**Hand-over after the visit: remote-controlled power strip for branch cabinets**

The customer runs small 19-inch cabinets in unstaffed branches. When a router hangs, someone drives out to unplug it. They want a switched and metered power strip with eight Type F outlets that they can work from head office.

- **Outlets:** CEE 7/3, also taking Europlugs. Each is switched and metered alone. 230 V, 16 A in all, and any one outlet may take the full 16 A. A lost connection at one outlet must not cut earth or neutral to the others.
- **Feed:** a C19 outlet on the UPS, behind a 16 A breaker, 1.5 m away along the cable's path.
- **Place:** all rack units are full, so it goes upright beside them, on two M6 cage nuts 740 mm apart in one row of holes. The bay is 70 mm wide, with the row 20 mm from one side, and 90 mm deep from the rail's face, plugs not counted. In some roomier cabinets the outlets must face sideways, and the fitter has only a screwdriver.
- **Mass:** 3.5 kg at most with the cord; one person fits it.
- **At the strip:** total current, the state of every outlet, switching by hand, and an overload warning that can be heard.
- **Data:** one RJ45 network port, two RJ45 sensor ports, and one DE-9 serial port with 4-40 screw posts.
- **Handling:** 100 N push on a plug and 100 N pull on the cord. By the outlet standards, a plug comes out under 54 N, earth makes before the pins, and each earth contact presses with 5 N or more.
- **Surroundings:** indoors, IP20, cabinet air up to 45 °C at full load.
- **Volume and cost:** 3,000 a year, at a factory cost of €160 or less.

# The design

**Eight outlets between two screws**

The cage nuts fix the length. With 740 mm between screws, and room for heads and a driver at each end, the case can be about 700 mm long. Two rows of outlets would be short, but two 48 mm rims side by side need 96 mm and the bay has 70. So it is one row. At a 51 mm pitch the eight take 408 mm, with 3 mm between rims. A 60 mm pitch would be kinder to bulky plugs, but 480 mm plus the 279 mm that I need for controls is 759 mm. I take 51 mm and a case of 690 x 60 x 70 mm.

Eight relays and current transformers need two boards of 196 mm. Put in line with the outlets, they would add 392 mm, so they go behind them. The outlets end 39.9 mm behind the front face and the relay boards' front faces lie at 59.2 mm, which leaves 19 mm for parts and leads. Each channel sits behind its own outlet, so its live lead is short. I could stack the supply board behind these too, but another deck of 21 mm would bring the depth from the rail to about 101 mm, and 90 is allowed. The supply goes behind the controls.

**A case that can be wired before it is closed**

The body is a channel: top, back and bottom. End walls close it, and two panels close the front. One long front panel would look cleaner, but then the 16 A feed would need slack to be plugged before closing. With two, the socket panel goes in first, complete with its relay boards on 50 mm spacers, and I plug its feed through the open control bay.

All of the case is galvanised steel, 1.2 mm. It weighs about 1.8 kg; at 2 mm it would gain 1.2 kg and take the strip from 2.9 to 4.1 kg, over the limit. Cost decides the process. Press tools at, say, €60,000 would put €20 on each of the first 3,000 strips, an eighth of the €160. A turret punch and a brake need no such tools. That asks for one sheet thickness, one bend radius and simple holes. The end walls and brackets are laser cut, and everything is powder coated, with earth points and threads left bare.

The panels have 14 mm lips, held by twelve countersunk M3 screws through the body's sides. The lips also carry the plug's push. Between screws 105 mm apart, 100 N gives 100 x 105 / 4 = 2,630 N·mm. Beside a socket hole, the two remaining edges with their lips have a section modulus of about 107 mm³, so the stress is 25 MPa.

**The outlet**

Bought sockets would save tools, but 24,000 a year carry two moulds easily, and my own can be wired without screws. A cup comes from the front and a base from behind, both in flame-retardant polycarbonate. One central screw clamps the panel between them. The base's floor stands 0.2 mm off the cup's, so the screw tightens on the panel first.

The pin contacts are U-shaped, in 0.8 mm phosphor bronze, with a throat of 3.2 mm. A 4.8 mm pin spreads each leaf by 0.81 mm. With EI = 110,000 x 6 x 0.8³ / 12 = 28,200 N·mm², the force is 28,200 x 0.81 / (12.4³/3 + 12.4² x 5.3) = 16 N; the round corners stiffen it a little, so I count 17. The throat lies 11.5 mm under the well's floor, behind the insulating sleeves of a Europlug's pins.

The earth spring's tips stand 29 mm apart and give way to a plug of 32 mm. Their narrowest point is 4.8 mm below the rim. A 19 mm pin is then 23.8 mm deep, and it meets its contact at about 26 mm, so with the pins centred earth leads by about 2 mm.

Leads looped from outlet to outlet would lose everything downstream if one terminal came off. Neutral and earth therefore each run as one unbroken wire through eight taps that push on to the contacts' tabs. Live passes through the relays. Past the cord's own cores, live and neutral leads are 2.5 mm², earth 1.5 mm².

I choose relays that need current to stay on. Latching ones would save power, but could leave an outlet on with no control over it.

**Controls that line up with their holes**

The top lip of the control panel runs back to 50 mm and carries the controller board on standoffs. Ports, buttons and their holes then refer to one piece of steel. On the case, the board would also see the panel's play. Sixteen lamps, a red and a green one for each outlet, and three digits for the current sit on a second board behind a smoked pane. The beeper, not yet in the model, is to sound through fifteen 2.5 mm holes in the body.

**Hanging it beside the rails**

The row of holes is 20 mm from the side of the bay and the strip is 60 mm wide, so its axis can't lie on the row. Each bracket has three open slots at 15.9 mm. An outer slot puts the strip 14.1 mm to one side of the row and 45.9 mm to the other, which fits 20 and 50. The middle slot lies behind the cord at one end anyway.

The bracket's foot has four holes on a 22 mm radius for two M4 screws, so it can be turned by quarters for cabinets where the outlets face sideways. It is open at one corner to pass over the cord. The lower slot rests on its screw while the fitter drives the upper one, which then sits 6 mm inside its slot. A 54 N pull on the end outlet puts 50 N on that bracket; with the screw 30 mm out, that is 50 x 8.5 = 425 N·mm on the two prongs beside the slot, 13.5 x 2 mm together, or 47 MPa.

**Bought parts and assembly**

Relays, jacks, D-sub, switches, lamps, display, terminals, clinch parts, the M20 gland and the 3 x 2.5 mm² cord are bought. In plain PVC, 1.5 mm² carries 16 A at 30 °C but only 16 x 0.79 = 12.6 A at 45 °C, 3.4 A too little, where 2.5 mm² still carries 25 x 0.79 = 19.8 A. The thicker cord costs about 0.1 kg. Its earth core and the 1.5 mm² earth leads take the same ring lug, made for 1.5 to 2.5 mm².

1. Press standoffs and the earth stud into the body, weld in the end walls, and coat.
2. Stick in the liner, then fit the supply board, gland and cord.
3. On the socket panel, set the bases, contacts, earth springs and cups, then the taps and relay boards.
4. Build the control panel with its two boards.
5. Slide in the socket unit, clip and plug its feed, and tighten the earth lugs, each under its own nut.
6. Plug and fit the control panel, drive the twelve screws, and add the brackets.

**Check against the brief**

- Eight outlets, switched and metered singly: laid out but not shown; the relays and transformers aren't drawn, and must be chosen to fit the 19 mm. 16 A through one outlet: to be tested for heating. Europlugs: they enter past the bevelled ledges; the grip on their 4 mm pins is to be tested.
- Earth and neutral unbroken if one tap comes off: met, as each is one wire through eight taps.
- Feed: a 2 m cord is to cover the 1.5 m, with a C20 plug; the model still lacks the plug and most of the length. The cord carries 19.8 A at 45 °C, against 16 A.
- Screws 740 mm apart: met, 690 + 20 + 30 mm. Bay: met, 60 mm wide of 70, and 79.8 mm of 90 from the rail to the serial port's posts.
- Sideways outlets: met by turning the brackets with a screwdriver; plug push in that position is to be tested.
- Mass: about 2.9 kg with the cord, against 3.5 kg; to be confirmed by weighing once relays, transformers and plug are chosen.
- Display, outlet lamps, buttons and data ports: met, with three digits, sixteen lamps, two buttons, three RJ45 ports and a DE-9 with 4-40 posts. Control from head office: not shown; the controller's circuit and software have yet to be designed. Loudness of the beeper: to be tested.
- Plug push, 100 N: 25 MPa in the panel by calculation; the outlet's plastic and the spot welds are to be tested.
- Cord pull, 100 N: to be tested at the gland; the wall's four flanges share it at 25 N each.
- Plug withdrawal under 54 N: to be tested. Four leaves at 17 N and two tips at 9 N make 86 N, so friction of 0.3 gives 26 N, and the limit is reached at 0.63.
- Earth first: by about 2 mm with the pins centred; to be tested with the play of pins and contacts. Earth force of 5 N: to be tested; a plain-strip sum gives 5.3 N, and the spring's wider middle adds to it.
- IP20: met; the wells end in a floor with 5.5 mm pin holes, and no other opening passes the 12 mm test finger.
- 45 °C: to be tested. With 7 W of its own and perhaps 5 W in leads and contacts, 12 / (0.18 m² x 8) is a rise of about 8 K, so I fit no fan.
- €160: not costed; the parts list must be priced before release. Untooled sheet metal, one relay board used twice and push-on wiring serve it.

Some weak spots stay open, and I have to put them to the customer. If the internal supply fails, all outlets go off; a second supply or latching relays would prevent that. The strip relies on the breaker upstream. The pin holes have no shutters; the cup must gain them if the customer needs them. Plugs wider than 51 mm cover a neighbour, so I must ask which plugs are used. Nothing inside can be serviced on site, so a fault means unplugging every load.

design.py (build123d, millimetres) builds the pieces and their assembly, and ends with product, the parts list, where each made piece names the folder of its shop programs. Its other words: bodies: what moves as one, the first standing still; joins: how the copies of a body hold; joints: a tree, each at 0 in the pose drawn; cables: drawn only; order: each copy with the way it comes from, and how far; show: about six seconds of the product at work; stands: false if it is held, hung or bolted down; mounted: what a wall, door or bench holds; yearly: how many are made in a year; spec: the ratings, loads, sizes and flows of such a product; tools: tool points with their payload. Part 1 of 2:

FILE: design.py
"""Switched, outlet-metered rack power strip with eight Type F sockets."""
from build123d import *


# Case. x runs from the seam between the two front panels, y from the front face; heights count from the middle.
LEFT, RIGHT, HEIGHT, DEPTH = -411, 279, 60, 70
T, R, GAP, SEAM = 1.2, 1.2, 0.2, 0.6  # sheet, inside bend radius, play a side, and at the panels' ends
HALF = HEIGHT / 2
INSIDE = HALF - T
PANEL_HALF = INSIDE - GAP  # over the panels' lips
LIP = 14  # lips of the panels and flanges of the end walls
RELIEF, RELIEF_FROM = T, INSIDE - T - R - T / 2  # beside the end walls' flanges
SCREW_Y, SINK_D, M3_CLEAR = 8.2, 5, 3.4
SOCKET_SCREWS = [LEFT / 2 + 105 * (i - 1.5) for i in range(4)]
CONTROL_SCREWS = [18, RIGHT - 18]
STANDOFF_D, STANDOFF_H, LIP_HOLE, NUT_HOLE = 4.2, 6, 4.2, 5.4  # self-clinching standoffs, M3 and M4 nuts
STUD_AT, STUD_D = (266, -19), 4  # earth stud in the back
SOUND_HOLES, SOUND_D = [(55 + x, 28 + y) for x in (-10, -5, 0, 5, 10) for y in (-5, 0, 5)], 2.5  # in the bottom, under the beeper

# Brackets and cord entry
AXIS_Y, BOLT_R, M4_CLEAR, GLAND_HOLE = 40, 22, 4.5, 20.5
TONGUE = 14  # the end walls stay flat round their clinch nuts, between the flanges
BRACKET_T, BRACKET_W, BRACKET_L, BRACKET_Y = 2, 54, 36, 73
FOOT_HOLE, CORD_GAP = 29, 22
SLOT_W, SLOT_L, SLOT_PITCH = 9, 19, 15.9  # open slots for M6 rack screws
CORD_D = 10  # 3 x 2.5 mm2

# Sockets, CEE 7/3. Their z points out of the front face.
SOCKET_PITCH = 51
SOCKETS = [LEFT / 2 + SOCKET_PITCH * (i - 3.5) for i in range(8)]
RIM_D, RIM_H, PANEL_HOLE = 48, 3.5, 43.4
WELL_D, WELL_DEPTH, GUIDE_FLATS, GUIDE_SLOT = 39, 17.5, 33.5, 5.5
LEDGE_BEVEL = 21  # x + y along the ledges' bevels, which pass a Europlug, EN 50075
PIN_PITCH, PIN_HOLE = 19, 5.5  # for pins 19 long, of 4.8 (CEE 7/4, 7/7) and of 4 (CEE 7/16)
EARTH_SLOT, EARTH_SLOT_R, POCKET_Z = (7.4, 8.5), 18.2, 2.2  # the earth tips give way into pockets under the rim
WALL, FLOOR, DRAFT, ROOT = 1.8, 2, 0.75, 0.5
WELL_Z = RIM_H - WELL_DEPTH
SEAT_Z = WELL_Z - FLOOR  # the cup's underside
BASE_Z, BASE_FLOOR = SEAT_Z - 0.2, 2.4  # the base's floor stands off, so that the screw clamps the panel first
KEY_W, KEY_R, KEY_L, PEG = 3, 23, 5, (1.2, 1)  # the cup's key and the base's two pegs stand in three notches of the panel
PRONG, PRONG_PITCH, PRONG_H = (2, 5.6), 9, 3.6  # keep the contacts in their cells
SKIRT_BORE, BOSS_H, PILOT_D = PANEL_HOLE, 10, 2.6  # the base
CELL, CELL_Z, CELL_WALL = (12.4, 7), -38.3, 1.6
CELLS = [Location((PIN_PITCH / 2, 0), 0), Location((-PIN_PITCH / 2, 0), 180)]  # neutral with its tab up, live with its tab down

# Contacts: strip, bend radius, width and one leg's centre line. Both are drawn free.
# The throat of 3.2 lies behind the sleeves of 4 mm pins and presses 9 N on them, 17 N on pins of 4.8;
# the earth tips stand 29 apart and press 7 to 9 N on a plug of 32 to 32.5 (VDE 0620-1 asks 5).
STRIP, STRIP_R = 0.8, 1.6
PIN_W, PIN_LEG = 6, [(5.3, 0), (5.3, 4), (1.85, 12.3), (3.7, 17.7)]
EARTH_W, EARTH_LEG = 4, [(17.1, 0), (14.8, 16), (17, 19), (19.3, 17.6)]
PAD, PAD_HOLE, GROOVE_Z = 5.2, 3.2, SEAT_Z - STRIP - 0.4  # round the screw; the groove lets the spring's back bow
# Tabs 6.3 x 0.8, IEC 61210, with a lead-in and the hole in which the receptacle latches
TAB_W, TAB_H, TAB_LEAD, DETENT_D, DETENT_AT = 6.35, 10, 1, 1.7, 4.5
PIN_TAB = PIN_W / 2 + TAB_H  # stands flat out of the contact's side, so that the cell's wall takes the push
TAIL_X, TAIL_L, TAIL_R, NECK = 11, 11, 2.4, 0.8  # the earth spring's tab is bent back through the base
TAIL_Y = EARTH_W / 2 + NECK + TAIL_R + STRIP / 2
EARTH_TABS = [(SOCKETS[1] - 20, -21), (RIGHT - 8, 0)]  # one behind each panel

# Controls: places along the control panel
PCB, WINDOW_PLAY = 1.6, 1
SENSOR_X, LAN_X, BUTTON_X, STATUS_X, SERIAL_X = 52.5, 81, (99, 109), 117.5, 139.5
PORT_TOP = PANEL_HALF - STANDOFF_H - PCB  # the ports hang from the controller's face
JACK_H, SENSOR_W, LAN_W, JACK_PITCH, JACK_PROUD = 13.5, 32.3, 16, 15.75, 0.5
SERIAL_DROP, SERIAL_SHELL, D_ANGLE, D_CORNER = 6.3, (17, 8), 80, 2  # DE-9, IEC 60807-3
SERIAL_HOLE, POST_HOLE = (21.3, 11.4), 3.1  # its rear-mount cut-out, 20.5 over the round corners, passes the plug's shell
SERIAL_INSERT, SHELL_H, POST_PITCH, POST_THREAD = (15.4, 6.6), 6, 25, 2.84  # posts 4-40 UNC
BUTTON_DROP, BUTTON_HOLE, BUTTON_TRAVEL, LAMP_HOLE = 4, 4.6, 0.25, 4
LAMP_X, LAMP_PITCH, RED_Z, GREEN_Z, LAMP_H = 206.5, 5.08, -5, -12.5, 6.8
LAMPS = [LAMP_X + LAMP_PITCH * (i - 3.5) for i in range(8)]
DISPLAY_X, DISPLAY, DIGIT_PITCH, SEGMENT = 242, (13, 30), 10, (4.2, 1.1)
WINDOWS = [(LAMP_X, (RED_Z + GREEN_Z) / 2, 43, 15), (DISPLAY_X, 0, DISPLAY[0] + WINDOW_PLAY, DISPLAY[1] + WINDOW_PLAY)]
PANE_X, PANE, PANE_T = 217, (74, 42), 1  # one smoked pane lies behind both windows; its outline

# Boards: centre, size, screw holes, and where leads and ribbons land (a tab: its place, and the turn of its lead from -x)
BOARD_W, BOARD_HOLE, CORNER, BUSH_H, SPACER_L = 52, 3.2, 2, 8, 50
# The relay boards stand on the socket panel, so that the outlets are wired and inspected before it goes in
RELAY_X, RELAY_Y, RELAY_L = [LEFT / 2 + s * 2 * SOCKET_PITCH for s in (-1, 1)], T + BUSH_H + SPACER_L + PCB, 196
RELAY_HOLES = [(s * x, y) for x, y in ((59, 22), (94, -22)) for s in (-1, 1)]
CHANNELS = [SOCKET_PITCH * (i - 1.5) for i in range(4)]
OUTLET_TABS = [(x + 16.5, -4.5, 90) for x in CHANNELS]
LIVE_IN, LIVE_ON, RIBBON_IN, RIBBON_ON = (74, -19, 180), (-74, -19, 0), (84, 20.3), (-84, 20.3)
SUPPLY_X, SUPPLY_Y, SUPPLY_L = 174, DEPTH - STANDOFF_H, 120
SUPPLY_HOLES = [(x, y) for x in (-56, 56) for y in (-22, 22)]
INLET, INLET_PITCH, LIVE_OUT, NEUTRAL_OUT = (47, 0), 9.52, (36, 8, 0), (36, -8, 0)
SUPPLY_RIBBONS = [(-54, 4), (-43, 4)]  # to the relay boards, to the controller
CLIPS, CLIP_REACH, CLIP_T, SLEEVE_D = [(95, -7), (45, -7)], 10, 1, 9  # hold the sleeved feed to the outlets on the back
CONTROLLER_X, CONTROLLER_Y, CONTROLLER = 96, 24, (144, 44)
CONTROLLER_HOLES = [(-68, 6), (-68, -18), (8, 6), (68, 6), (68, -18)]
CONTROLLER_RIBBONS = [(-50, -17), (51, -17)]  # from the supply, to the display
# The ports' pegs and shield tabs, in pairs: diameter, middle, distance apart, depth
PORT_PEGS = [(3.2, SENSOR_X, 28.4, 5), (1.6, SENSOR_X, 32.3, 8.4), (3.2, LAN_X, 11.4, 10.4), (1.6, LAN_X, 15.5, 13.5), (3.2, SERIAL_X, POST_PITCH, 10.7)]
SHELF = (CONTROLLER[0] + 4, 50)  # the control panel's top lip carries the controller
DISPLAY_BOARD_X, DISPLAY_BOARD = PANE_X, (94, 44)
DISPLAY_HOLES = [(x, y) for x in (-43, 43) for y in (-17, 17)]
DISPLAY_RIBBON = (-24, 16)
LINER, LINER_T, LINER_HOLE = (SUPPLY_L + 8, BOARD_W + 3), 0.5, 5  # under the supply board
BACK_HOLES = [(SUPPLY_X + x, z) for x, z in SUPPLY_HOLES] + CLIPS
SPACERS = [(c + x, z) for c in RELAY_X for x, z in RELAY_HOLES]
SHELF_HOLES = [(CONTROLLER_X + x, CONTROLLER_Y - y) for x, y in CONTROLLER_HOLES]

UP = (Align.CENTER, Align.CENTER, Align.MIN)
DOWN = (Align.CENTER, Align.CENTER, Align.MAX)
FROM_LEFT = (Align.MIN, Align.CENTER)


def section(points, t, r):
    """Bent strip seen on edge, from its centre line."""
    with BuildSketch() as strip:
        with BuildLine():
            FilletPolyline(points, radius=r + t / 2)
        trace(line_width=t)
    return strip.sketch


def make_body():
    z, y = HALF - T / 2, DEPTH - T / 2
    with BuildPart() as body:
        with BuildSketch(Plane.YZ.offset(LEFT)):
            add(section([(0, -z), (y, -z), (y, z), (0, z)], T, R))
        extrude(amount=RIGHT - LEFT)
        for side in (Rot(0, 0, 0), Rot(180, 0, 0)):
            with Locations([Pos(x, SCREW_Y) * side * Pos(0, 0, HALF) for x in SOCKET_SCREWS + CONTROL_SCREWS]):
                CounterSinkHole(M3_CLEAR / 2, SINK_D / 2, T, 90)
        with BuildSketch(Plane.XZ.offset(-DEPTH)):
            with Locations(BACK_HOLES):
                Circle(STANDOFF_D / 2)
            with Locations(STUD_AT):
                Circle(STUD_D / 2)
        extrude(amount=T, mode=Mode.SUBTRACT)
        with Locations([(x, y, -INSIDE) for x, y in SOUND_HOLES]):
            Hole(SOUND_D / 2, T)
    return body.part


def wall_face(gland):
    with BuildSketch() as face:
        Rectangle(DEPTH - T - GAP, 2 * RELIEF_FROM, align=FROM_LEFT)
        Rectangle(LIP, 2 * INSIDE - SEAM, align=FROM_LEFT)
        with Locations((AXIS_Y, 0)):
            Rectangle(TONGUE, 2 * INSIDE - SEAM)
            with GridLocations(0, 2 * BOLT_R, 1, 2):
                Circle(NUT_HOLE / 2, mode=Mode.SUBTRACT)
            if gland:
                Circle(GLAND_HOLE / 2, mode=Mode.SUBTRACT)  # M20 x 1.5, EN 62444
    return face.sketch


FLANGES = [(LIP + RELIEF, AXIS_Y - TONGUE / 2 - RELIEF), (AXIS_Y + TONGUE / 2 + RELIEF, DEPTH - T - R)]


def make_end_wall(gland=False):
    """Its outer face lies at x = 0, its flanges point to -x."""
    z = INSIDE - T / 2
    with BuildPart() as wall:
        for start, end in FLANGES:
            with BuildSketch(Plane.XZ.offset(-start)):
                add(section([(-T / 2, RELIEF_FROM), (-T / 2, z), (-LIP, z)], T, R))
                mirror(about=Plane.XZ)
            extrude(amount=start - end)
        with BuildSketch(Plane.YZ):
            add(wall_face(gland))
        extrude(amount=-T)
    return wall.part


def make_gland_wall():
    return make_end_wall(gland=True)


def panel_ends(end):
    return sorted((SEAM / 2, end - T - SEAM) if end > 0 else (-SEAM / 2, end + T + SEAM))


def panel(end, screws):
    """A channel from the seam to an end wall, with holes for clinch nuts in its lips."""
    z, (x0, x1) = PANEL_HALF - T / 2, panel_ends(end)
    with BuildPart() as channel:
        with BuildSketch(Plane.YZ.offset(x0)):
            add(section([(LIP, -z), (T / 2, -z), (T / 2, z), (LIP, z)], T, R))
        extrude(amount=x1 - x0)
        with Locations([(x, SCREW_Y, PANEL_HALF) for x in screws]):
            Hole(LIP_HOLE / 2, 2 * PANEL_HALF)
    return channel.part


def make_socket_panel():
    with BuildPart() as front:
        add(panel(LEFT, SOCKET_SCREWS))
        with BuildSketch(Plane.XZ):
            with Locations([(x, 0) for x in SOCKETS]):
                Circle(PANEL_HOLE / 2)
                with PolarLocations(0, 3):
                    Rectangle(KEY_R + GAP, KEY_W + 2 * GAP, align=FROM_LEFT)
        extrude(amount=-T, mode=Mode.SUBTRACT)
    return front.part


def d_shape(width, height):
    """Outline of a D-sub, wide side down."""
    with BuildSketch() as outline:
        Trapezoid(width, height, D_ANGLE)
        fillet(outline.vertices(), D_CORNER)
    return outline.sketch


JACK_WINDOWS = [(x, PORT_TOP - JACK_H / 2, w + WINDOW_PLAY, JACK_H + WINDOW_PLAY) for x, w in ((SENSOR_X, SENSOR_W), (LAN_X, LAN_W))]
ROUND_HOLES = ([(x, PORT_TOP - BUTTON_DROP, BUTTON_HOLE) for x in BUTTON_X] + [(STATUS_X, PORT_TOP - BUTTON_DROP, LAMP_HOLE)]
               + [(SERIAL_X + s * POST_PITCH / 2, PORT_TOP - SERIAL_DROP, POST_HOLE) for s in (-1, 1)])


def make_control_panel():
    with BuildPart() as front:
        add(panel(RIGHT, CONTROL_SCREWS))
        with BuildSketch(Plane.XY.offset(PANEL_HALF)):
            with Locations((CONTROLLER_X, LIP)):
                Rectangle(SHELF[0], SHELF[1] - LIP, align=(Align.CENTER, Align.MIN))
            with Locations(SHELF_HOLES):
                Circle(STANDOFF_D / 2, mode=Mode.SUBTRACT)
        extrude(amount=-T)
        with BuildSketch(Plane.XZ):
            for x, z, w, h in JACK_WINDOWS + WINDOWS:
                with Locations((x, z)):
                    Rectangle(w, h)
            for x, z, d in ROUND_HOLES:
                with Locations((x, z)):
                    Circle(d / 2)
            with Locations((SERIAL_X, PORT_TOP - SERIAL_DROP)):
                add(d_shape(*SERIAL_HOLE))
        extrude(amount=-T, mode=Mode.SUBTRACT)
    return front.part


def bracket_foot(reach):
    """The round foot, open so that it passes over the cord; it runs on for reach toward the flange."""
    with BuildSketch() as foot:
        Circle(BRACKET_W / 2)
        Rectangle(reach, BRACKET_W, align=FROM_LEFT)
        Circle(FOOT_HOLE / 2, mode=Mode.SUBTRACT)
        Rectangle(BRACKET_W, CORD_GAP, rotation=225, align=FROM_LEFT, mode=Mode.SUBTRACT)
        fillet([v for v in foot.vertices() if v.X < -1 and v.Y < -1], 1)
        with PolarLocations(BOLT_R, 4):
            Circle(M4_CLEAR / 2, mode=Mode.SUBTRACT)
    return foot.sketch


def bracket_flange():
    """The flat of the flange, from its tips at x = 0 back to the bend."""
    with BuildSketch() as flange:
        Rectangle(BRACKET_L - 2 * BRACKET_T, BRACKET_W, align=(Align.MAX, Align.CENTER))
        fillet(flange.vertices().group_by(Axis.X)[-1], 4)
        with GridLocations(0, SLOT_PITCH, 1, 3):
            SlotOverall(2 * SLOT_L, SLOT_W, mode=Mode.SUBTRACT)
        fillet([v for v in flange.vertices().group_by(Axis.X)[-1] if abs(v.Y) < SLOT_PITCH + SLOT_W / 2 + GAP], 1)
    return flange.sketch


FOOT_REACH = BRACKET_Y - AXIS_Y - BRACKET_T


def make_bracket():
    with BuildPart() as bracket:
        with BuildSketch(Plane.YZ):
            add(bracket_foot(FOOT_REACH))
        extrude(amount=BRACKET_T)
        revolve(bracket.faces().sort_by(Axis.Y)[-1], Axis((2 * BRACKET_T, FOOT_REACH, 0), (0, 0, -1)), 90)
        with BuildSketch(Plane.XZ.offset(AXIS_Y - BRACKET_Y)):
            with Locations((BRACKET_L, 0)):
                add(bracket_flange())
        extrude(amount=-BRACKET_T)
    return bracket.part


def well_outline(grow):
    """The well with its four bevelled guide ledges, grown all round."""
    with BuildSketch() as outline:
        Rectangle(GUIDE_FLATS + 2 * grow, RIM_D)
        Rectangle(RIM_D, GUIDE_SLOT + 2 * grow)
        RegularPolygon(LEDGE_BEVEL + grow * 2 ** 0.5, 4)
        Circle(WELL_D / 2 + grow, mode=Mode.INTERSECT)
    return outline.sketch


def well():
    with BuildPart() as hollow:
        with BuildSketch(Plane.XY.offset(RIM_H)):
            add(well_outline(0))
        extrude(amount=-WELL_DEPTH, taper=DRAFT)
    return hollow.part


def earth_pockets():
    with BuildPart() as pockets:
        with BuildSketch(Plane.XY.offset(SEAT_Z)):
            with GridLocations(0, 2 * EARTH_SLOT_R, 1, 2):
                RectangleRounded(*EARTH_SLOT, 2 * ROOT)
        extrude(amount=POCKET_Z - SEAT_Z, taper=DRAFT)
    return pockets.part


def make_socket_cup():
    with BuildPart() as cup:
        with BuildSketch():
            Circle(RIM_D / 2)
        extrude(amount=RIM_H, taper=2)
        fillet(cup.edges().sort_by(Axis.Z)[-1], 2)
        with BuildSketch():
            add(well_outline(WALL))
        extrude(amount=SEAT_Z, taper=DRAFT)
        with BuildSketch():
            Rectangle(KEY_R, KEY_W, align=FROM_LEFT)
        extrude(amount=-KEY_L, taper=DRAFT)
        with BuildSketch(Plane.XY.offset(SEAT_Z)):
            with Locations(CELLS):
                with GridLocations(PRONG_PITCH, 0, 2, 1):
                    Rectangle(*PRONG)
        extrude(amount=-PRONG_H, taper=DRAFT)
        add(well(), mode=Mode.SUBTRACT)
        fillet(cup.edges().filter_by_position(Axis.Z, WELL_Z - 0.01, WELL_Z + 0.01), ROOT)
        add(earth_pockets(), mode=Mode.SUBTRACT)
        with Locations((0, 0, WELL_Z)):
            CounterSinkHole(M3_CLEAR / 2, 3, FLOOR, 90)
            with GridLocations(PIN_PITCH, 0, 2, 1):
                CounterSinkHole(PIN_HOLE / 2, PIN_HOLE / 2 + 0.5, FLOOR, 90)
    return cup.part


def cell_room():
    """What the base leaves free for a pin contact and, through its side, for the tab."""
    with BuildPart() as room:
        with BuildSketch(Plane.XY.offset(BASE_Z)):
            RectangleRounded(*CELL, ROOT)
        extrude(amount=CELL_Z - BASE_Z, taper=DRAFT)
        with BuildSketch(Plane.XY.offset(BASE_Z)):
            Rectangle(TAB_W + 1, PIN_TAB + 0.6, align=(Align.CENTER, Align.MIN))
        extrude(amount=CELL_Z - BASE_Z, taper=DRAFT)
    return room.part


def make_socket_base():
    room, start, end = cell_room(), EARTH_W / 2 + NECK, TAIL_Y + STRIP / 2 + GAP
    with BuildPart() as base:
        with BuildSketch(Plane.XY.offset(-T)):  # the skirt bears on the back of the panel
            Circle(SKIRT_BORE / 2 + WALL)
        extrude(amount=BASE_Z - BASE_FLOOR + T, taper=DRAFT)
        fillet(base.edges().sort_by(Axis.Z)[0], WALL)
        with BuildSketch(Plane.XY.offset(BASE_Z)):
            with Locations(CELLS):
                RectangleRounded(CELL[0] + 2 * CELL_WALL, CELL[1] + 2 * CELL_WALL, CELL_WALL + ROOT)
        extrude(amount=CELL_Z - CELL_WALL - BASE_Z, taper=DRAFT)
        with BuildSketch(Plane.XY.offset(BASE_Z)):  # the screw's boss
            Circle(3)
        extrude(amount=-BOSS_H, taper=DRAFT)
        with BuildSketch(Plane.XY.offset(-T)):
            Circle(SKIRT_BORE / 2)
        extrude(amount=BASE_Z + T, taper=DRAFT, mode=Mode.SUBTRACT)
        fillet(base.edges().filter_by_position(Axis.Z, BASE_Z - 0.01, BASE_Z + 0.01), ROOT)
        with BuildSketch(Plane.XY.offset(-T)):
            Rectangle(RIM_D, KEY_W + 2 * GAP, align=FROM_LEFT)
        extrude(amount=-KEY_L, taper=DRAFT, mode=Mode.SUBTRACT)
        with BuildSketch(Plane.XY.offset(-T)):
            with PolarLocations(KEY_R - PEG[0] / 2, 2, 120, 240):
                Rectangle(PEG[0], KEY_W)
        extrude(amount=PEG[1], taper=2)
        with Locations(CELLS):
            add(room, mode=Mode.SUBTRACT)
        with Locations(Location((0, 0, BASE_Z), (0, 0, 90))):  # the earth spring's groove, and the way for its tab
            Box(2 * EARTH_SLOT_R, PAD + 2 * GAP, BASE_Z - GROOVE_Z, align=DOWN, mode=Mode.SUBTRACT)
            Hole(PILOT_D / 2, BOSS_H)
            with Locations((TAIL_X, (start + end) / 2)):
                Box(TAB_W + 2 * GAP, end - start, BASE_FLOOR, align=DOWN, mode=Mode.SUBTRACT)
    return base.part


def blade(length):
    """A tab's flat, from its tip at y = 0; the tip's edges are tumbled round instead of coined"""
    with BuildSketch() as tab:
        Rectangle(TAB_W, length, align=(Align.CENTER, Align.MIN))
        chamfer(tab.vertices().group_by(Axis.Y)[0], TAB_LEAD)
        with Locations((0, DETENT_AT)):
            Circle(DETENT_D / 2, mode=Mode.SUBTRACT)
    return tab.sketch


def clip(leg, width):
    """A U of strip, the middle of its back at the origin."""
    with BuildPart() as u:
        with BuildSketch(Plane.XZ):
            add(section([(-x, z) for x, z in reversed(leg)] + leg, STRIP, STRIP_R))
        extrude(amount=width / 2, both=True)
    return u.part


def make_pin_contact():
    with BuildPart() as contact:
        add(clip(PIN_LEG, PIN_W))
        with BuildSketch():
            with Locations(Location((0, PIN_TAB), 180)):
                add(blade(TAB_H))
        extrude(amount=STRIP / 2, both=True)
    return contact.part


def make_earth_spring():
    root = TAIL_R + STRIP
    with BuildPart() as spring:
        add(clip(EARTH_LEG, EARTH_W))
        with BuildSketch(Plane.YZ.offset(TAIL_X)):
            add(section([(0, 0), (TAIL_Y, 0), (TAIL_Y, -root)], STRIP, TAIL_R))
        extrude(amount=TAB_W / 2, both=True)
        with BuildSketch(Plane.XZ.offset(-TAIL_Y)):
            with Locations((TAIL_X, -TAIL_L)):
                add(blade(TAIL_L - root))
        extrude(amount=STRIP / 2, both=True)
        Box(PAD, PAD, STRIP)
        Hole(PAD_HOLE / 2, STRIP)
    return spring.part


def plate(size, t, *drills):
    """Each drill is a diameter and its places."""
    with BuildPart() as flat:
        with BuildSketch():
            RectangleRounded(*size, CORNER)
            for d, places in drills:
                with Locations(places):
                    Circle(d / 2, mode=Mode.SUBTRACT)
        extrude(amount=t)
    return flat.part


def make_relay_board():
    return plate((RELAY_L, BOARD_W), PCB, (BOARD_HOLE, RELAY_HOLES))

def make_supply_board():
    return plate((SUPPLY_L, BOARD_W), PCB, (BOARD_HOLE, SUPPLY_HOLES))

def make_controller_board():
    pegs = [(d, [(x + s * apart / 2 - CONTROLLER_X, CONTROLLER_Y - y) for s in (-1, 1)]) for d, x, apart, y in PORT_PEGS]
    return plate(CONTROLLER, PCB, (BOARD_HOLE, CONTROLLER_HOLES), *pegs)


def make_display_board():
    return plate(DISPLAY_BOARD, PCB, (BOARD_HOLE, DISPLAY_HOLES))


def make_pane():
    return plate(PANE, PANE_T)


def make_liner():
    return plate(LINER, LINER_T, (LINER_HOLE, SUPPLY_HOLES))


# Bought parts: their outsides only, without pins, seals, teeth or the heads of clinch parts
FLAG_GRIP, BARREL_Z, BARREL_L, LUG_MOUTH = 7, -10, 9, (15, 0, 2)
PLUG_H = 13  # a ribbon leaves its plug so far over the board


def screw(d, length, head_d, head_h, sunk=False):
    """Cross-recessed, with a pan head on z = 0 or a countersunk head under it."""
    with BuildPart() as part:
        Cylinder(d / 2, length, align=DOWN)
        if sunk:
            Cone(head_d / 2 - head_h, head_d / 2, head_h, align=DOWN)
        else:
            Cylinder(head_d / 2, head_h, align=UP)
            fillet(part.edges().sort_by(Axis.Z)[-1], head_h / 2)
        with BuildSketch(Plane.XY.offset(0 if sunk else head_h)):
            Rectangle(0.9 * d, 0.2 * d)
            Rectangle(0.2 * d, 0.9 * d)
        extrude(amount=-0.3 * d, mode=Mode.SUBTRACT)
    return part.part


def ring(outside, bore, height, hexagon=False):
    with BuildPart() as part:
        with BuildSketch():
            RegularPolygon(outside / 2, 6, major_radius=False) if hexagon else Circle(outside / 2)
            Circle(bore / 2, mode=Mode.SUBTRACT)
        extrude(amount=height)
    return part.part


def clinch(d, outside, height, shank):
    with BuildPart() as nut:
        Cylinder(outside / 2, height, align=UP)
        Cylinder(shank / 2, 0.9, align=DOWN)
        Hole(d / 2)
    return nut.part


def make_stud():
    with BuildPart() as stud:
        Cylinder(STUD_D / 2, 16, align=UP)
    return stud.part


def make_ring_lug():
    with BuildPart() as lug:
        with BuildSketch():
            Circle(4)
            Rectangle(8, 4, align=FROM_LEFT)
            Circle(2.15, mode=Mode.SUBTRACT)
        extrude(amount=0.8)
        with Locations(LUG_MOUTH):
            Cylinder(2.2, 8, rotation=(0, 90, 0), align=DOWN)
    return lug.part


def make_spacer():
    with BuildPart() as spacer:
        with BuildSketch():
            RegularPolygon(2.75, 6, major_radius=False)
        extrude(amount=SPACER_L)
        Cylinder(1.5, 6, align=DOWN)
        with Locations((0, 0, SPACER_L)):
            Hole(1.5, 8)
    return spacer.part


def make_cable_clip():
    with BuildPart() as band:
        with BuildSketch(Plane.YZ):
            with Locations((4.5, 0)):
                Rectangle(CLIP_REACH + 4.5, 2 * CLIP_T, align=(Align.MAX, Align.MIN))
            with Locations((-CLIP_REACH, SLEEVE_D / 2 + CLIP_T)):
                Circle(SLEEVE_D / 2 + CLIP_T)
                Circle(SLEEVE_D / 2, mode=Mode.SUBTRACT)
        extrude(amount=5, both=True)
        Hole(BOARD_HOLE / 2)
    return band.part


def make_board_tab():
    with BuildPart() as tab:
        with BuildSketch(Plane.XZ):
            with Locations(Location((0, TAB_H), 180)):
                add(blade(TAB_H))
        extrude(amount=STRIP / 2, both=True)
    return tab.part


def make_earth_tab():
    with BuildPart() as tab:
        add(make_board_tab())
        Cylinder(3.5, 1, align=UP)
    return tab.part


def receptacle(turn=0):
    """Insulated flag receptacle; the tab enters from +z, and the wire's barrel is turned so far from the tab's width."""
    with BuildPart() as flag:
        Box(TAB_W + 2, 3.6, 9, align=DOWN)
        with Locations(Location((0, 0, BARREL_Z), (0, 0, turn))):
            Cylinder(2.4, BARREL_L, rotation=(0, 90, 0))
        Box(TAB_W, STRIP, FLAG_GRIP, align=DOWN, mode=Mode.SUBTRACT)
    return flag.part


def make_gland():
    with BuildPart() as gland:
        Cylinder(11.5, 26, align=UP)
        fillet(gland.edges().sort_by(Axis.Z)[-1], 5)
        for z, height in ((0, 4), (6, 12)):  # the body's collar and the cap
            with BuildSketch(Plane.XY.offset(z)):
                RegularPolygon(12, 6, major_radius=False)
                Circle(13.4, mode=Mode.INTERSECT)
            extrude(amount=height)
        Cylinder(10, 9, align=DOWN)
        Hole(CORD_D / 2)
    return gland.part


def jack(width, depth, ports, latch):
    """RJ45, IEC 60603-7. The face lies at y = 0, the board at z = 0; latch is +1 toward the board."""
    with BuildPart() as block:
        Box(width, depth, JACK_H, align=(Align.CENTER, Align.MIN, Align.MAX))
        with Locations([(0, JACK_PROUD + T, s * JACK_H / 4 - JACK_H / 2) for s in (1, -1)]):  # the shield's fingers bear on the window's bare edges
            Box(width + WINDOW_PLAY, 2 * T, 1.5)
        for start, end, w, h in ((0, 11, 11.9, 6.8), (0, 11, 6.3, 8.3), (0, 11, 4.06, 10), (2.4, 11, 6.3, 10)):
            with BuildSketch(Plane.XZ.offset(-start)):
                with Locations((0, -JACK_H / 2 + latch * (h / 2 - 5))):
                    with GridLocations(JACK_PITCH, 0, ports, 1):
                        Rectangle(w, h)
            extrude(amount=start - end, mode=Mode.SUBTRACT)
        with BuildSketch(Plane.XZ):  # the lamp windows beside each latch
            with Locations((0, -JACK_H / 2 + latch * 4.6)):
                with GridLocations(JACK_PITCH, 0, ports, 1):
                    with GridLocations(10.6, 0, 2, 1):
                        Rectangle(2.6, 1.8)
        extrude(amount=-0.3, mode=Mode.SUBTRACT)
    return block.part


def make_serial_socket():
    """The flange's face lies at y = 0, the board SERIAL_DROP above the axis."""
    with BuildPart() as dsub:
        Box(30.8, 12.5, 2 * SERIAL_DROP, align=(Align.CENTER, Align.MIN, Align.CENTER))
        with BuildSketch(Plane.XZ):
            add(d_shape(*SERIAL_SHELL))
            add(d_shape(*SERIAL_INSERT), mode=Mode.SUBTRACT)
        extrude(amount=SHELL_H)
        with BuildSketch(Plane.XZ):
            with GridLocations(POST_PITCH, 0, 2, 1):
                Circle(POST_THREAD / 2)
        extrude(amount=-6, mode=Mode.SUBTRACT)
    return dsub.part


def make_serial_insert():
    with BuildPart() as insert:
        with BuildSketch(Plane.XZ):
            add(d_shape(*SERIAL_INSERT))
            for count, z in ((4, 1.42), (5, -1.42)):
                with Locations((0, z)):
                    with GridLocations(2.77, 0, count, 1):
                        Circle(0.7, mode=Mode.SUBTRACT)
        extrude(amount=SHELL_H)
    return insert.part


def make_post():
    with BuildPart() as post:
        add(ring(4.75, POST_THREAD, 4.8, hexagon=True))
        Cylinder(2.3, 0.8, align=UP)
        Cylinder(POST_THREAD / 2, 5, align=DOWN)
    return post.part


def make_switch():
    with BuildPart() as switch:
        with Locations((0, 0, -5.8)):
            Box(7.4, 2 * BUTTON_DROP, 6.8, align=DOWN)
            Hole(1.8, 2 + BUTTON_TRAVEL)
    return switch.part


def make_plunger():
    with BuildPart() as plunger:
        Cylinder(1.75, 7.8, align=DOWN)
        fillet(plunger.edges().sort_by(Axis.Z)[-1], 0.4)
    return plunger.part


def make_status_lamp():
    with BuildPart() as lamp:
        Cylinder(1.5, 4, align=DOWN)
        fillet(lamp.edges().sort_by(Axis.Z)[-1], 1.4)
        with Locations((0, 0, -4)):
            Box(4.6, 2 * BUTTON_DROP, 7, align=DOWN)
    return lamp.part


def make_lamp():
    with BuildPart() as lamp:
        Box(2, 5, LAMP_H, align=UP)
    return lamp.part


def make_digits():
    """The light guides of three digits, which are read with the strip upright."""
    with BuildPart() as digits:
        Box(DISPLAY[0] - 2, DISPLAY[1] - 2, 1, align=UP)
        with BuildSketch():
            with GridLocations(0, DIGIT_PITCH, 1, 3):
                with GridLocations(SEGMENT[0] + 0.6, 0, 3, 1):
                    SlotOverall(*SEGMENT, rotation=90)
                with GridLocations(SEGMENT[0] + 0.6, SEGMENT[0] + 1.2, 2, 2):
                    SlotOverall(*SEGMENT)
        extrude(amount=LAMP_H)
    return digits.part


def make_display():
    with BuildPart() as reflector:
        Box(*DISPLAY, LAMP_H, align=UP)
        add(make_digits(), mode=Mode.SUBTRACT)
    return reflector.part


# Places
def front(x, y, z=0):
    """Own z toward the viewer."""
    return Location((x, y, HALF + z), (90, 0, 0))


def back(x, y, z=0):
    return Location((x, y, HALF + z), (-90, 0, 0))


def hanging(x, y, z):
    return Location((x, y, HALF + z), (180, 0, 0))


def standing(board, tab):
    x, y, turn = tab
    return board * Location((x, y, PCB), turn)


MIDDLE = Pos(0, 0, HALF)
ENDS = [Pos(RIGHT, 0, HALF), Location((LEFT, 0, HALF), (0, 180, 0))]
ALONG, AGAINST = Rot(0, 90, 0), Rot(0, -90, 0)
BOLTS = [end * Pos(0, AXIS_Y, s * BOLT_R) for end in ENDS for s in (1, -1)]
OUTLETS = [front(x, 0) for x in SOCKETS]
NEUTRALS, LIVES = ([o * c * Pos(0, 0, CELL_Z + STRIP / 2) for o in OUTLETS] for c in CELLS)
EARTHS = [o * Location((0, 0, GROOVE_Z + STRIP / 2), 90) for o in OUTLETS]
RELAYS, SUPPLY = [front(x, RELAY_Y) for x in RELAY_X], front(SUPPLY_X, SUPPLY_Y)
PANEL_TABS = [back(x, T, z) for x, z in EARTH_TABS]
BOARD_TABS = ([standing(b, tab) for b in RELAYS for tab in OUTLET_TABS] + [standing(b, tab) for tab in (LIVE_IN, LIVE_ON) for b in RELAYS]
              + [standing(SUPPLY, tab) for tab in (LIVE_OUT, NEUTRAL_OUT)])
USED_TABS = [n for n in range(1, len(BOARD_TABS) + 1) if n != 11]  # the far board passes no live on
ON_CONTACT, ON_TAB = Pos(0, PIN_TAB - FLAG_GRIP) * Rot(90, 0, 0) * Rot(0, 0, 180), Pos(0, 0, TAB_H - FLAG_GRIP) * Rot(0, 180, 0)
PUSH_ONS = [p * ON_CONTACT for p in LIVES] + [p * ON_TAB for p in PANEL_TABS + [BOARD_TABS[n - 1] for n in USED_TABS]]
NEUTRAL_TAPS, EARTH_TAPS = [p * ON_CONTACT for p in NEUTRALS], [p * Pos(TAIL_X, TAIL_Y, FLAG_GRIP - TAIL_L) for p in EARTHS]
CONTROL = hanging(CONTROLLER_X, CONTROLLER_Y, PORT_TOP + PCB)
PANEL_BOARD = front(DISPLAY_BOARD_X, T + BUSH_H + PCB)
SERIAL = Pos(SERIAL_X, T, HALF + PORT_TOP - SERIAL_DROP)
BUTTONS = [front(x, -1, PORT_TOP - BUTTON_DROP) for x in BUTTON_X]
STUD = front(STUD_AT[0], DEPTH, STUD_AT[1])
WASHER_T, LUG_T, NUT_T = 0.5, 0.8, 3.2
STACK = [T + i * (WASHER_T + LUG_T + NUT_T) for i in range(3)]  # each lug has a toothed washer and a nut of its own
LUGS = [STUD * Location((0, 0, z + WASHER_T), turn) for z, turn in zip(STACK, (90, 180, 180))]  # from the cord, to the outlets, to the control panel

if __name__ == "__main__":
    cup, base, pin_contact, earth_spring = make_socket_cup(), make_socket_base(), make_pin_contact(), make_earth_spring()
    bracket, relay_board, spacer, cable_clip = make_bracket(), make_relay_board(), make_spacer(), make_cable_clip()
    push_on, earth_tap, earth_tab, board_tab = receptacle(), receptacle(90), make_earth_tab(), make_board_tab()
    case_screw, socket_screw = screw(3, 5, SINK_D, 1, True), screw(3, 10, 6, 1.5, True)
    board_screw, bracket_screw = screw(3, 5, 5.6, 2.4), screw(4, 8, 8, 3.1)
    standoff, bush = ring(STANDOFF_D, 3, STANDOFF_H), ring(6, 3, BUSH_H)
    lip_nut, clinch_nut = clinch(3, 6.3, 1.5, LIP_HOLE), clinch(4, 7.9, 2, NUT_HOLE)
    washer, lug, nut = ring(8, 4.3, WASHER_T), make_ring_lug(), ring(7, 4, NUT_T, True)
    lamp, post, switch, plunger = make_lamp(), make_post(), make_switch(), make_plunger()
    assembly = Compound(children=[
        MIDDLE * make_body(),  # Body-1
        ENDS[0] * make_gland_wall(),  # Gland wall-1
        ENDS[1] * make_end_wall(),  # End wall-1
        MIDDLE * make_socket_panel(),  # Socket panel-1
        MIDDLE * make_control_panel(),  # Control panel-1
        *[Pos(x, SCREW_Y, HEIGHT) * case_screw for x in SOCKET_SCREWS + CONTROL_SCREWS],  # Case screw
        *[hanging(x, SCREW_Y, -HALF) * case_screw for x in SOCKET_SCREWS + CONTROL_SCREWS],  # Case screw
        *[hanging(x, SCREW_Y, PANEL_HALF - T) * lip_nut for x in SOCKET_SCREWS + CONTROL_SCREWS],  # Lip nut
        *[Pos(x, SCREW_Y, HALF - PANEL_HALF + T) * lip_nut for x in SOCKET_SCREWS + CONTROL_SCREWS],  # Lip nut
        *[end * Pos(0, AXIS_Y) * bracket for end in ENDS],  # Bracket
        *[b * Pos(-T, 0) * AGAINST * clinch_nut for b in BOLTS],  # Clinch nut
        *[b * Pos(BRACKET_T + WASHER_T, 0) * ALONG * bracket_screw for b in BOLTS],  # Bracket screw
        ENDS[0] * Pos(0, AXIS_Y) * ALONG * make_gland(),  # Cable gland-1
        ENDS[0] * Pos(-T, AXIS_Y) * AGAINST * ring(26, 20, 6, True),  # Locknut-1
        *[o * cup for o in OUTLETS],  # Socket cup
        *[o * base for o in OUTLETS],  # Socket base
        *[p * pin_contact for p in NEUTRALS + LIVES],  # Pin contact
        *[p * earth_spring for p in EARTHS],  # Earth spring
        *[o * Pos(0, 0, WELL_Z) * socket_screw for o in OUTLETS],  # Socket screw
        *[p * push_on for p in PUSH_ONS],  # Push-on terminal
        *[p * push_on for p in NEUTRAL_TAPS],  # Neutral tap
        *[p * earth_tap for p in EARTH_TAPS],  # Earth tap
        *[p * earth_tab for p in PANEL_TABS],  # Earth tab
        *[p * board_tab for p in BOARD_TABS],  # Board tab
        *[front(x, SUPPLY_Y, z) * cable_clip for x, z in CLIPS],  # Cable clip
        front(SUPPLY_X, DEPTH - T) * make_liner(),  # Liner-1
        *[front(x, DEPTH, z) * standoff for x, z in BACK_HOLES],  # Standoff
        *[hanging(x, y, PANEL_HALF) * standoff for x, y in SHELF_HOLES],  # Standoff
        *[p * relay_board for p in RELAYS],  # Relay board
        SUPPLY * make_supply_board(),  # Supply board-1
        CONTROL * make_controller_board(),  # Controller board-1
        PANEL_BOARD * make_display_board(),  # Display board-1
        *[SUPPLY * Pos(x, y, PCB) * board_screw for x, y in SUPPLY_HOLES],  # Board screw
        *[front(x, SUPPLY_Y - 2 * CLIP_T, z) * board_screw for x, z in CLIPS],  # Board screw
        *[hanging(x, y, PORT_TOP) * board_screw for x, y in SHELF_HOLES],  # Board screw
        *[back(DISPLAY_BOARD_X + x, T + BUSH_H + PCB, z) * board_screw for x, z in DISPLAY_HOLES],  # Board screw
        *[back(x, RELAY_Y, z) * board_screw for x, z in SPACERS],  # Board screw
        *[back(DISPLAY_BOARD_X + x, T, z) * bush for x, z in DISPLAY_HOLES],  # Weld bush
        *[back(x, T, z) * bush for x, z in SPACERS],  # Weld bush
        *[back(x, T + BUSH_H, z) * spacer for x, z in SPACERS],  # Spacer
        back(PANE_X, T) * make_pane(),  # Window pane-1
        Pos(SENSOR_X, -JACK_PROUD, HALF + PORT_TOP) * jack(SENSOR_W, 15.8, 2, -1),  # Sensor jack-1
        Pos(LAN_X, -JACK_PROUD, HALF + PORT_TOP) * jack(LAN_W, 21.3, 1, 1),  # Network jack-1
        SERIAL * make_serial_socket(),  # Serial socket-1
        SERIAL * make_serial_insert(),  # Serial insert-1
        *[front(SERIAL_X + s * POST_PITCH / 2, 0, PORT_TOP - SERIAL_DROP) * post for s in (-1, 1)],  # Jack post
        *[p * switch for p in BUTTONS],  # Switch
        *[p * plunger for p in BUTTONS],  # Button
        front(STATUS_X, -1.2, PORT_TOP - BUTTON_DROP) * make_status_lamp(),  # Status LED-1
        *[front(x, T + BUSH_H, RED_Z) * lamp for x in LAMPS],  # Red LED
        *[front(x, T + BUSH_H, GREEN_Z) * lamp for x in LAMPS],  # Green LED
        front(DISPLAY_X, T + BUSH_H) * make_display(),  # Display-1
        front(DISPLAY_X, T + BUSH_H) * make_digits(),  # LED digits-1
        STUD * make_stud(),  # Earth stud-1
        *[STUD * Pos(0, 0, z) * washer for z in STACK],  # Toothed washer
        *[b * Pos(BRACKET_T, 0) * ALONG * washer for b in BOLTS],  # Toothed washer
        *[p * lug for p in LUGS],  # Earth lug
        *[p * Pos(0, 0, LUG_T) * nut for p in LUGS],  # Earth nut
    ])


def copies(name, last, first=1):
    return [f"{name}-{i}" for i in range(first, last + 1)]


def made(folder, material, finish, **more):
    return {"folder": folder, "material": material, "finish": finish, **more}


def bought(name, finish, material, grams, **more):
    return {"bought": name, "finish": finish, "material": material, "grams": grams, **more}


def thread(d, pitch, start, end, male=True):
    return {"male": male, "d": d, "pitch": pitch, "from": start, "to": end}


def on(place, xy, way, z=PCB + PLUG_H):
    """A lead's end over a board, where it leaves its plug or clamp, and its direction."""
    return (place * Pos(*xy, z)).position, way


def at(x, y, z, way):
    return (x, y, HALF + z), way


def mouth(flag, way=1):
    """A lead's end in a receptacle, and its direction: 1 out of the barrel, -1 into it."""
    return (flag * Pos(BARREL_L / 2, 0, BARREL_Z)).position, way * flag.x_axis.direction


def lug_end(n, way=1):
    return (LUGS[n] * Pos(LUG_MOUTH)).position, way * LUGS[n].x_axis.direction


def through(taps):
    return [((p * Pos(0, 0, BARREL_Z)).position, NX) for p in reversed(taps)]


def cable(d, colour, *stops):
    return {"d": d, "finish": colour + " plastic", "through": [["case", list(p), list(way)] for p, way in stops]}


def put(names, way=None, travel=20):
    return {"put": names, "from": way, "travel": travel} if way else {"put": names}


X, Y, Z, NX, NY, NZ = (1, 0, 0), (0, 1, 0), (0, 0, 1), (-1, 0, 0), (0, -1, 0), (0, 0, -1)
BLACK, STEEL, O = "#1c1d1f paint", "galvanised steel DX51D", (0, 0, 0)
N_BACK, N_SHELF = len(BACK_HOLES), len(BACK_HOLES) + len(SHELF_HOLES)
JACKET_END, SLEEVE_IN, SLEEVE_OUT = at(RIGHT - 12, AXIS_Y, 0, NX), at(180, 35, -10, NX), at(28, 58, -16, NX)
IN_CLIPS = [at(x + dx, SUPPLY_Y - CLIP_T - SLEEVE_D / 2, z - CLIP_REACH, NX) for x, z in CLIPS for dx in (6, -6)]
LIVE_FLAGS, PANEL_FLAGS, OUTLET_FLAGS = PUSH_ONS[:8], PUSH_ONS[8:10], PUSH_ONS[10:18]
FAR_IN, NEAR_IN, NEAR_ON, LIVE_FEED, NEUTRAL_FEED = PUSH_ONS[18:]
SOCKET_NUTS, CONTROL_NUTS = (copies("Lip nut", 4), copies("Lip nut", 10, 7)), (copies("Lip nut", 6, 5), copies("Lip nut", 12, 11))  # top, bottom
NEUTRAL_CLAMP, LIVE_CLAMP = [on(SUPPLY, (INLET[0] + 8, s * INLET_PITCH / 2), NX, 8) for s in (-1, 1)]
BROWN, BLUE, EARTH, RIBBON_D = "brown", "blue", "#9fc02a", 5.5  # ten-way ribbons, rolled in a round jacket for 300 V
DSUB, TACTILE = "D-sub socket DE-9, right angle", "tactile switch 6 x 6, right angle, 3.2 N, 12 V 50 mA"
SEVEN = "red seven-segment LED display, 3 digits of 10 mm, 2 V 10 mA"
PORTS = ["Sensor jack-1", "Network jack-1", "Serial socket-1", "Status LED-1"]
TABS_OF = {board: [f"Board tab-{n}" for n in tabs] for board, tabs in
           (("Relay board-1", (1, 2, 3, 4, 9, 11)), ("Relay board-2", (5, 6, 7, 8, 10, 12)), ("Supply board-1", (13, 14)))}
LIGHTS = copies("Red LED", 8) + copies("Green LED", 8) + ["Display-1"]

product = {
    "name": "Switched, metered rack power strip with eight Type F outlets",
    "yearly": 3000,
    "pieces": {
        "Body": made("body", STEEL, BLACK),
        "Gland wall": made("gland_wall", STEEL, BLACK),
        "End wall": made("end_wall", STEEL, BLACK),
        "Socket panel": made("socket_panel", STEEL, BLACK),
        "Control panel": made("control_panel", STEEL, BLACK),
        "Bracket": made("bracket", STEEL, BLACK),
        "Socket cup": made("socket_cup", "PC V0", "#161618 plastic"),
        "Socket base": made("socket_base", "PC V0", "#161618 plastic"),
        "Pin contact": made("pin_contact", "phosphor bronze", "tin", flexible=True),
        "Earth spring": made("earth_spring", "phosphor bronze", "nickel", flexible=True),
        "Liner": made("liner", "PC V0", "black plastic"),
        "Window pane": made("window_pane", "PC V0", "#505458 clear"),
        "Relay board": made("relay_board", "FR4", "green plastic"),
        "Supply board": made("supply_board", "FR4", "green plastic"),
        "Controller board": made("controller_board", "FR4", "green plastic"),
        "Display board": made("display_board", "FR4", "black plastic"),
        "Case screw": bought("small-head countersunk screw M3x5, head 5 x 1, with locking patch", "blackened steel", "steel", 0.3, threads=[thread(3, 0.5, (0, 0, -1), (0, 0, -5))]),
        "Lip nut": {"bought": "CLINCH M3"},
        "Socket screw": bought("countersunk thread-forming screw 3x10 for plastics", "zinc steel", "steel", 0.6, threads=[thread(3, -1.3, (0, 0, -1.5), (0, 0, -10))]),
        "Board screw": {"bought": "ISO7045 M3x5"},
        "Bracket screw": {"bought": "ISO7045 M4x8", "finish": "zinc steel"},
        "Clinch nut": {"bought": "CLINCH M4"},
        "Standoff": {"bought": "STANDOFF M3x6"},

        "Weld bush": bought("stud-welding bush M3x8", "copper", "mild steel S235", 1.5, threads=[thread(3, 0.5, (0, 0, BUSH_H), O, False)]),

        "Spacer": bought("hexagon spacer M3x50, male and female", "zinc steel", "steel", 10,
                         threads=[thread(3, 0.5, O, (0, 0, -6)), thread(3, 0.5, (0, 0, SPACER_L), (0, 0, SPACER_L - 8), False)]),
        "Cable clip": bought("P-clip for a bundle of 9", "white plastic", "PA6 V0", 0.7),
        "Earth stud": {"bought": "STUD M4x16"},
        "Earth nut": {"bought": "ISO4032 M4"},
        "Toothed washer": bought("toothed lock washer DIN 6797 A 4.3", "zinc steel", "steel", 0.1),
        "Earth lug": bought("crimp ring terminal M4, 1.5 to 2.5 mm2", "tin", "copper", 0.8),
        "Earth tab": bought("stud-welding earth tab 6.3 x 0.8", "copper", "mild steel S235", 0.6),
        "Board tab": bought("solder tab 6.3 x 0.8 with two pins, 25 A", "tin", "brass", 0.5),
        "Push-on terminal": bought("insulated latching flag receptacle 6.3 x 0.8, 20 A", "blue plastic", "brass", 1.2),
        "Neutral tap": bought("insulated latching flag receptacle 6.3 x 0.8 for a through wire, 20 A", "blue plastic", "brass", 1.2),
        "Earth tap": bought("insulated latching T-tap receptacle 6.3 x 0.8 for a through wire, 20 A", "yellow plastic", "brass", 1.2),
        "Cable gland": bought("cable gland M20x1.5 with strain relief, for cords of 6 to 12", "#1c1c1e plastic", "PA6", 9, threads=[thread(20, 1.5, O, (0, 0, -9))]),
        "Locknut": bought("gland locknut M20x1.5", "black plastic", "PA6", 2, threads=[thread(20, 1.5, O, (0, 0, 6), False)]),
        "Sensor jack": bought("shielded double RJ45 jack with panel fingers, right angle", "nickel", "PBT-GF30 V0", 8, inside="black plastic"),
        "Network jack": bought("shielded RJ45 jack with panel fingers, lamps and 10/100 magnetics, right angle", "nickel", "PBT-GF30 V0", 6, inside="black plastic"),
        "Serial socket": bought(DSUB, "nickel", "steel", 8,
                                threads=[thread(POST_THREAD, 0.635, (s * POST_PITCH / 2, 0, 0), (s * POST_PITCH / 2, 6, 0), False) for s in (-1, 1)]),
        "Serial insert": bought(DSUB, "#2c2c2e plastic", "PBT-GF30 V0", 1),
        "Jack post": bought("D-sub jack post 4-40 UNC", "nickel", "brass", 0.7, threads=[thread(POST_THREAD, 0.635, O, (0, 0, -5))]),
        "Switch": bought(TACTILE, "black plastic", "PA6", 0.5),
        "Button": bought(TACTILE, "black plastic", "PA6", 0.1),
        "Status LED": bought("green LED 3 mm in a right-angle holder, 2 V 5 mA", "#8fe88a plastic", "epoxy", 0.3),
        "Red LED": bought("red LED 2 x 5, 2 V 10 mA", "#d0202a plastic", "epoxy", 0.2),
        "Green LED": bought("green LED 2 x 5, 2 V 10 mA", "#1f9a55 plastic", "epoxy", 0.2),
        "Display": bought(SEVEN, "#1c1a1c plastic", "PBT", 2),
        "LED digits": bought(SEVEN, "#e0202c plastic", "epoxy", 2),
    },
    "bodies": {"case": ["Body-1"], "ok": ["Button-1"], "select": ["Button-2"]},
    "joins": [
        *[[wall, "Body-1", "weld"] for wall in ("Gland wall-1", "End wall-1")],  # a spot weld in each flange
        *[[c, "Socket panel-1", "weld"] for c in copies("Weld bush", 12, 5) + ["Earth tab-1"]],  # capacitor-discharge stud welds, like the next
        *[[c, "Control panel-1", "weld"] for c in copies("Weld bush", 4) + ["Earth tab-2"]],
        *[[c, "Socket panel-1", "press"] for row in SOCKET_NUTS for c in row],
        *[[c, "Control panel-1", "press"] for row in CONTROL_NUTS for c in row],
        *[[c, "Gland wall-1", "press"] for c in copies("Clinch nut", 2)],
        *[[c, "End wall-1", "press"] for c in copies("Clinch nut", 4, 3)],
        *[[c, "Body-1", "press"] for c in copies("Standoff", N_BACK) + ["Earth stud-1"]],
        *[[c, "Control panel-1", "press"] for c in copies("Standoff", N_SHELF, N_BACK + 1)],
        ["Liner-1", "Body-1", "glue"], ["Window pane-1", "Control panel-1", "glue"],  # self-adhesive; the pane by a frame of tape round the windows
        # The receptacles are pushed on by hand, grip with their own rolled springs and latch in the tabs' holes; spring and latch aren't drawn
        *[[a, b, "press"] for a, b in zip(copies("Push-on terminal", len(PUSH_ONS)),
                                          copies("Pin contact", 16, 9) + copies("Earth tab", 2) + [f"Board tab-{n}" for n in USED_TABS])],
        *[[a, b, "press"] for a, b in zip(copies("Neutral tap", 8) + copies("Earth tap", 8), copies("Pin contact", 8) + copies("Earth spring", 8))],
        *[[c, board, "solder"] for board, tabs in TABS_OF.items() for c in tabs],
        *[[c, "Controller board-1", "solder"] for c in PORTS + copies("Switch", 2)],
        *[[c, "Display board-1", "solder"] for c in LIGHTS],
    ],
    "joints": [{"name": name, "type": "slide", "on": "case", "moves": name, "at": p.position, "axis": Y, "range": [0, BUTTON_TRAVEL]}
               for name, p in zip(("ok", "select"), BUTTONS)],
    "cables": [
        cable(CORD_D, "#262628", (JACKET_END[0], X), ((RIGHT + 28, AXIS_Y, HALF), X), ((RIGHT + 79, AXIS_Y, HALF - 3.5), (1, 0, -0.1))),
        cable(3.4, BROWN, JACKET_END, LIVE_CLAMP),
        cable(3.4, BLUE, JACKET_END, NEUTRAL_CLAMP),
        cable(3.4, EARTH, JACKET_END, at(255, 43, 10, Z), at(260, 56, 20, (0.5, 1, 0)), lug_end(0, -1)),  # the longest core
        # Leads of 2.5 mm2 (earth 1.5), cut to length
        # The three that feed the outlets run unbroken through one insulating sleeve, and are plugged through the open control bay
        cable(3.4, BROWN, mouth(LIVE_FEED), SLEEVE_IN),
        cable(3.4, BLUE, mouth(NEUTRAL_FEED), SLEEVE_IN),
        cable(2.9, EARTH, lug_end(1), at(222, 42, -17, NX), SLEEVE_IN),
        cable(SLEEVE_D, "black", SLEEVE_IN, at(140, 35, -17, NX), *IN_CLIPS, SLEEVE_OUT),
        cable(3.4, BROWN, SLEEVE_OUT, at(-8, 52, -15.5, NX), mouth(NEAR_IN, -1)),
        cable(3.4, BLUE, SLEEVE_OUT, *through(NEUTRAL_TAPS)),
        cable(2.9, EARTH, SLEEVE_OUT, at(13, 42, -3, (-0.6, -1, 1)), at(-8, 31, 11, NX), *through(EARTH_TAPS),
              at(SOCKETS[0] - 21.5, 29, -1, NZ), at(SOCKETS[0] - 6, 26, -15, X), at(SOCKETS[0] + 13, 21, -21, (1, -0.8, 0)), mouth(PANEL_FLAGS[0], -1)),
        cable(3.4, BROWN, mouth(NEAR_ON), at(LEFT / 2 + 8, 49, -16.9, NX), at(LEFT / 2 - 8, 52, -15.5, NX), mouth(FAR_IN, -1)),
        *[cable(3.4, BROWN, mouth(a), at(x + 9, 41, -17.5, (-1, -0.4, 0)), mouth(b, -1)) for x, a, b in zip(SOCKETS, OUTLET_FLAGS, LIVE_FLAGS)],
        cable(RIBBON_D, "grey", on(SUPPLY, SUPPLY_RIBBONS[0], NX), at(55, 54, 18, NX), on(RELAYS[1], RIBBON_IN, NX)),
        cable(RIBBON_D, "grey", on(RELAYS[1], RIBBON_ON, NX), on(RELAYS[0], RIBBON_IN, NX)),
        cable(RIBBON_D, "grey", on(CONTROL, CONTROLLER_RIBBONS[1], X), on(PANEL_BOARD, DISPLAY_RIBBON, X, -PLUG_H)),
        # Only the control panel's ribbon and earth lead are cut 100 longer, to be plugged with the panel off
        cable(RIBBON_D, "grey", on(SUPPLY, SUPPLY_RIBBONS[1], NY), at(115, 40, 4, NX), on(CONTROL, CONTROLLER_RIBBONS[0], NX)),
        cable(2.9, EARTH, lug_end(2), at(240, 41, -16, NY), mouth(PANEL_FLAGS[1], -1)),
    ],
    "order": [
        put(["Body-1"]),
        put(copies("Standoff", N_BACK) + ["Earth stud-1"], Y),
        {"group": "gland end", "steps": [put(["Gland wall-1"]), put(copies("Clinch nut", 2), NX)]},
        {"group": "far end", "steps": [put(["End wall-1"]), put(copies("Clinch nut", 4, 3), X)]},
        put(["@gland end"], X), put(["@far end"], NX),
        put(["Liner-1"], NY, 80),  # body and panels are coated after their welds and clinch parts, before all else
        {"group": "supply", "steps": [put(["Supply board-1"]), put(TABS_OF["Supply board-1"], NY)]},
        put(["@supply"], NY, 80), put(copies("Board screw", 4), NY, 80),
        put(["Cable gland-1"], X), put(["Locknut-1"], NX, 10),  # then the cord goes through
        *[{"group": f"relays {i}", "steps": [put([f"Relay board-{i}"]), put(TABS_OF[f"Relay board-{i}"], NY), put([f"Push-on terminal-{n}" for n in flags], NY)]}
          for i, flags in ((1, (11, 12, 13, 14, 19)), (2, (15, 16, 17, 18, 20, 21)))],
        {"group": "sockets", "steps": [
            put(["Socket panel-1"]), put(SOCKET_NUTS[0], NZ, 5), put(SOCKET_NUTS[1], Z, 5), put(copies("Weld bush", 12, 5) + ["Earth tab-1"], Y),
            put(copies("Socket base", 8), Y), put(copies("Pin contact", 16), NY, 50), put(copies("Earth spring", 8), NY, 30),
            put(copies("Socket cup", 8), NY, 30), put(copies("Socket screw", 8), NY, 30),
            put(copies("Earth tap", 8) + ["Push-on terminal-9"], Y), put(copies("Neutral tap", 8), Z), put(copies("Spacer", 8), Y),
            put(["@relays 1"], Y, 30), put(["@relays 2"], Y, 30), put(copies("Board screw", N_SHELF + 12, N_SHELF + 5), Y),
            put(copies("Push-on terminal", 8), NZ)]},
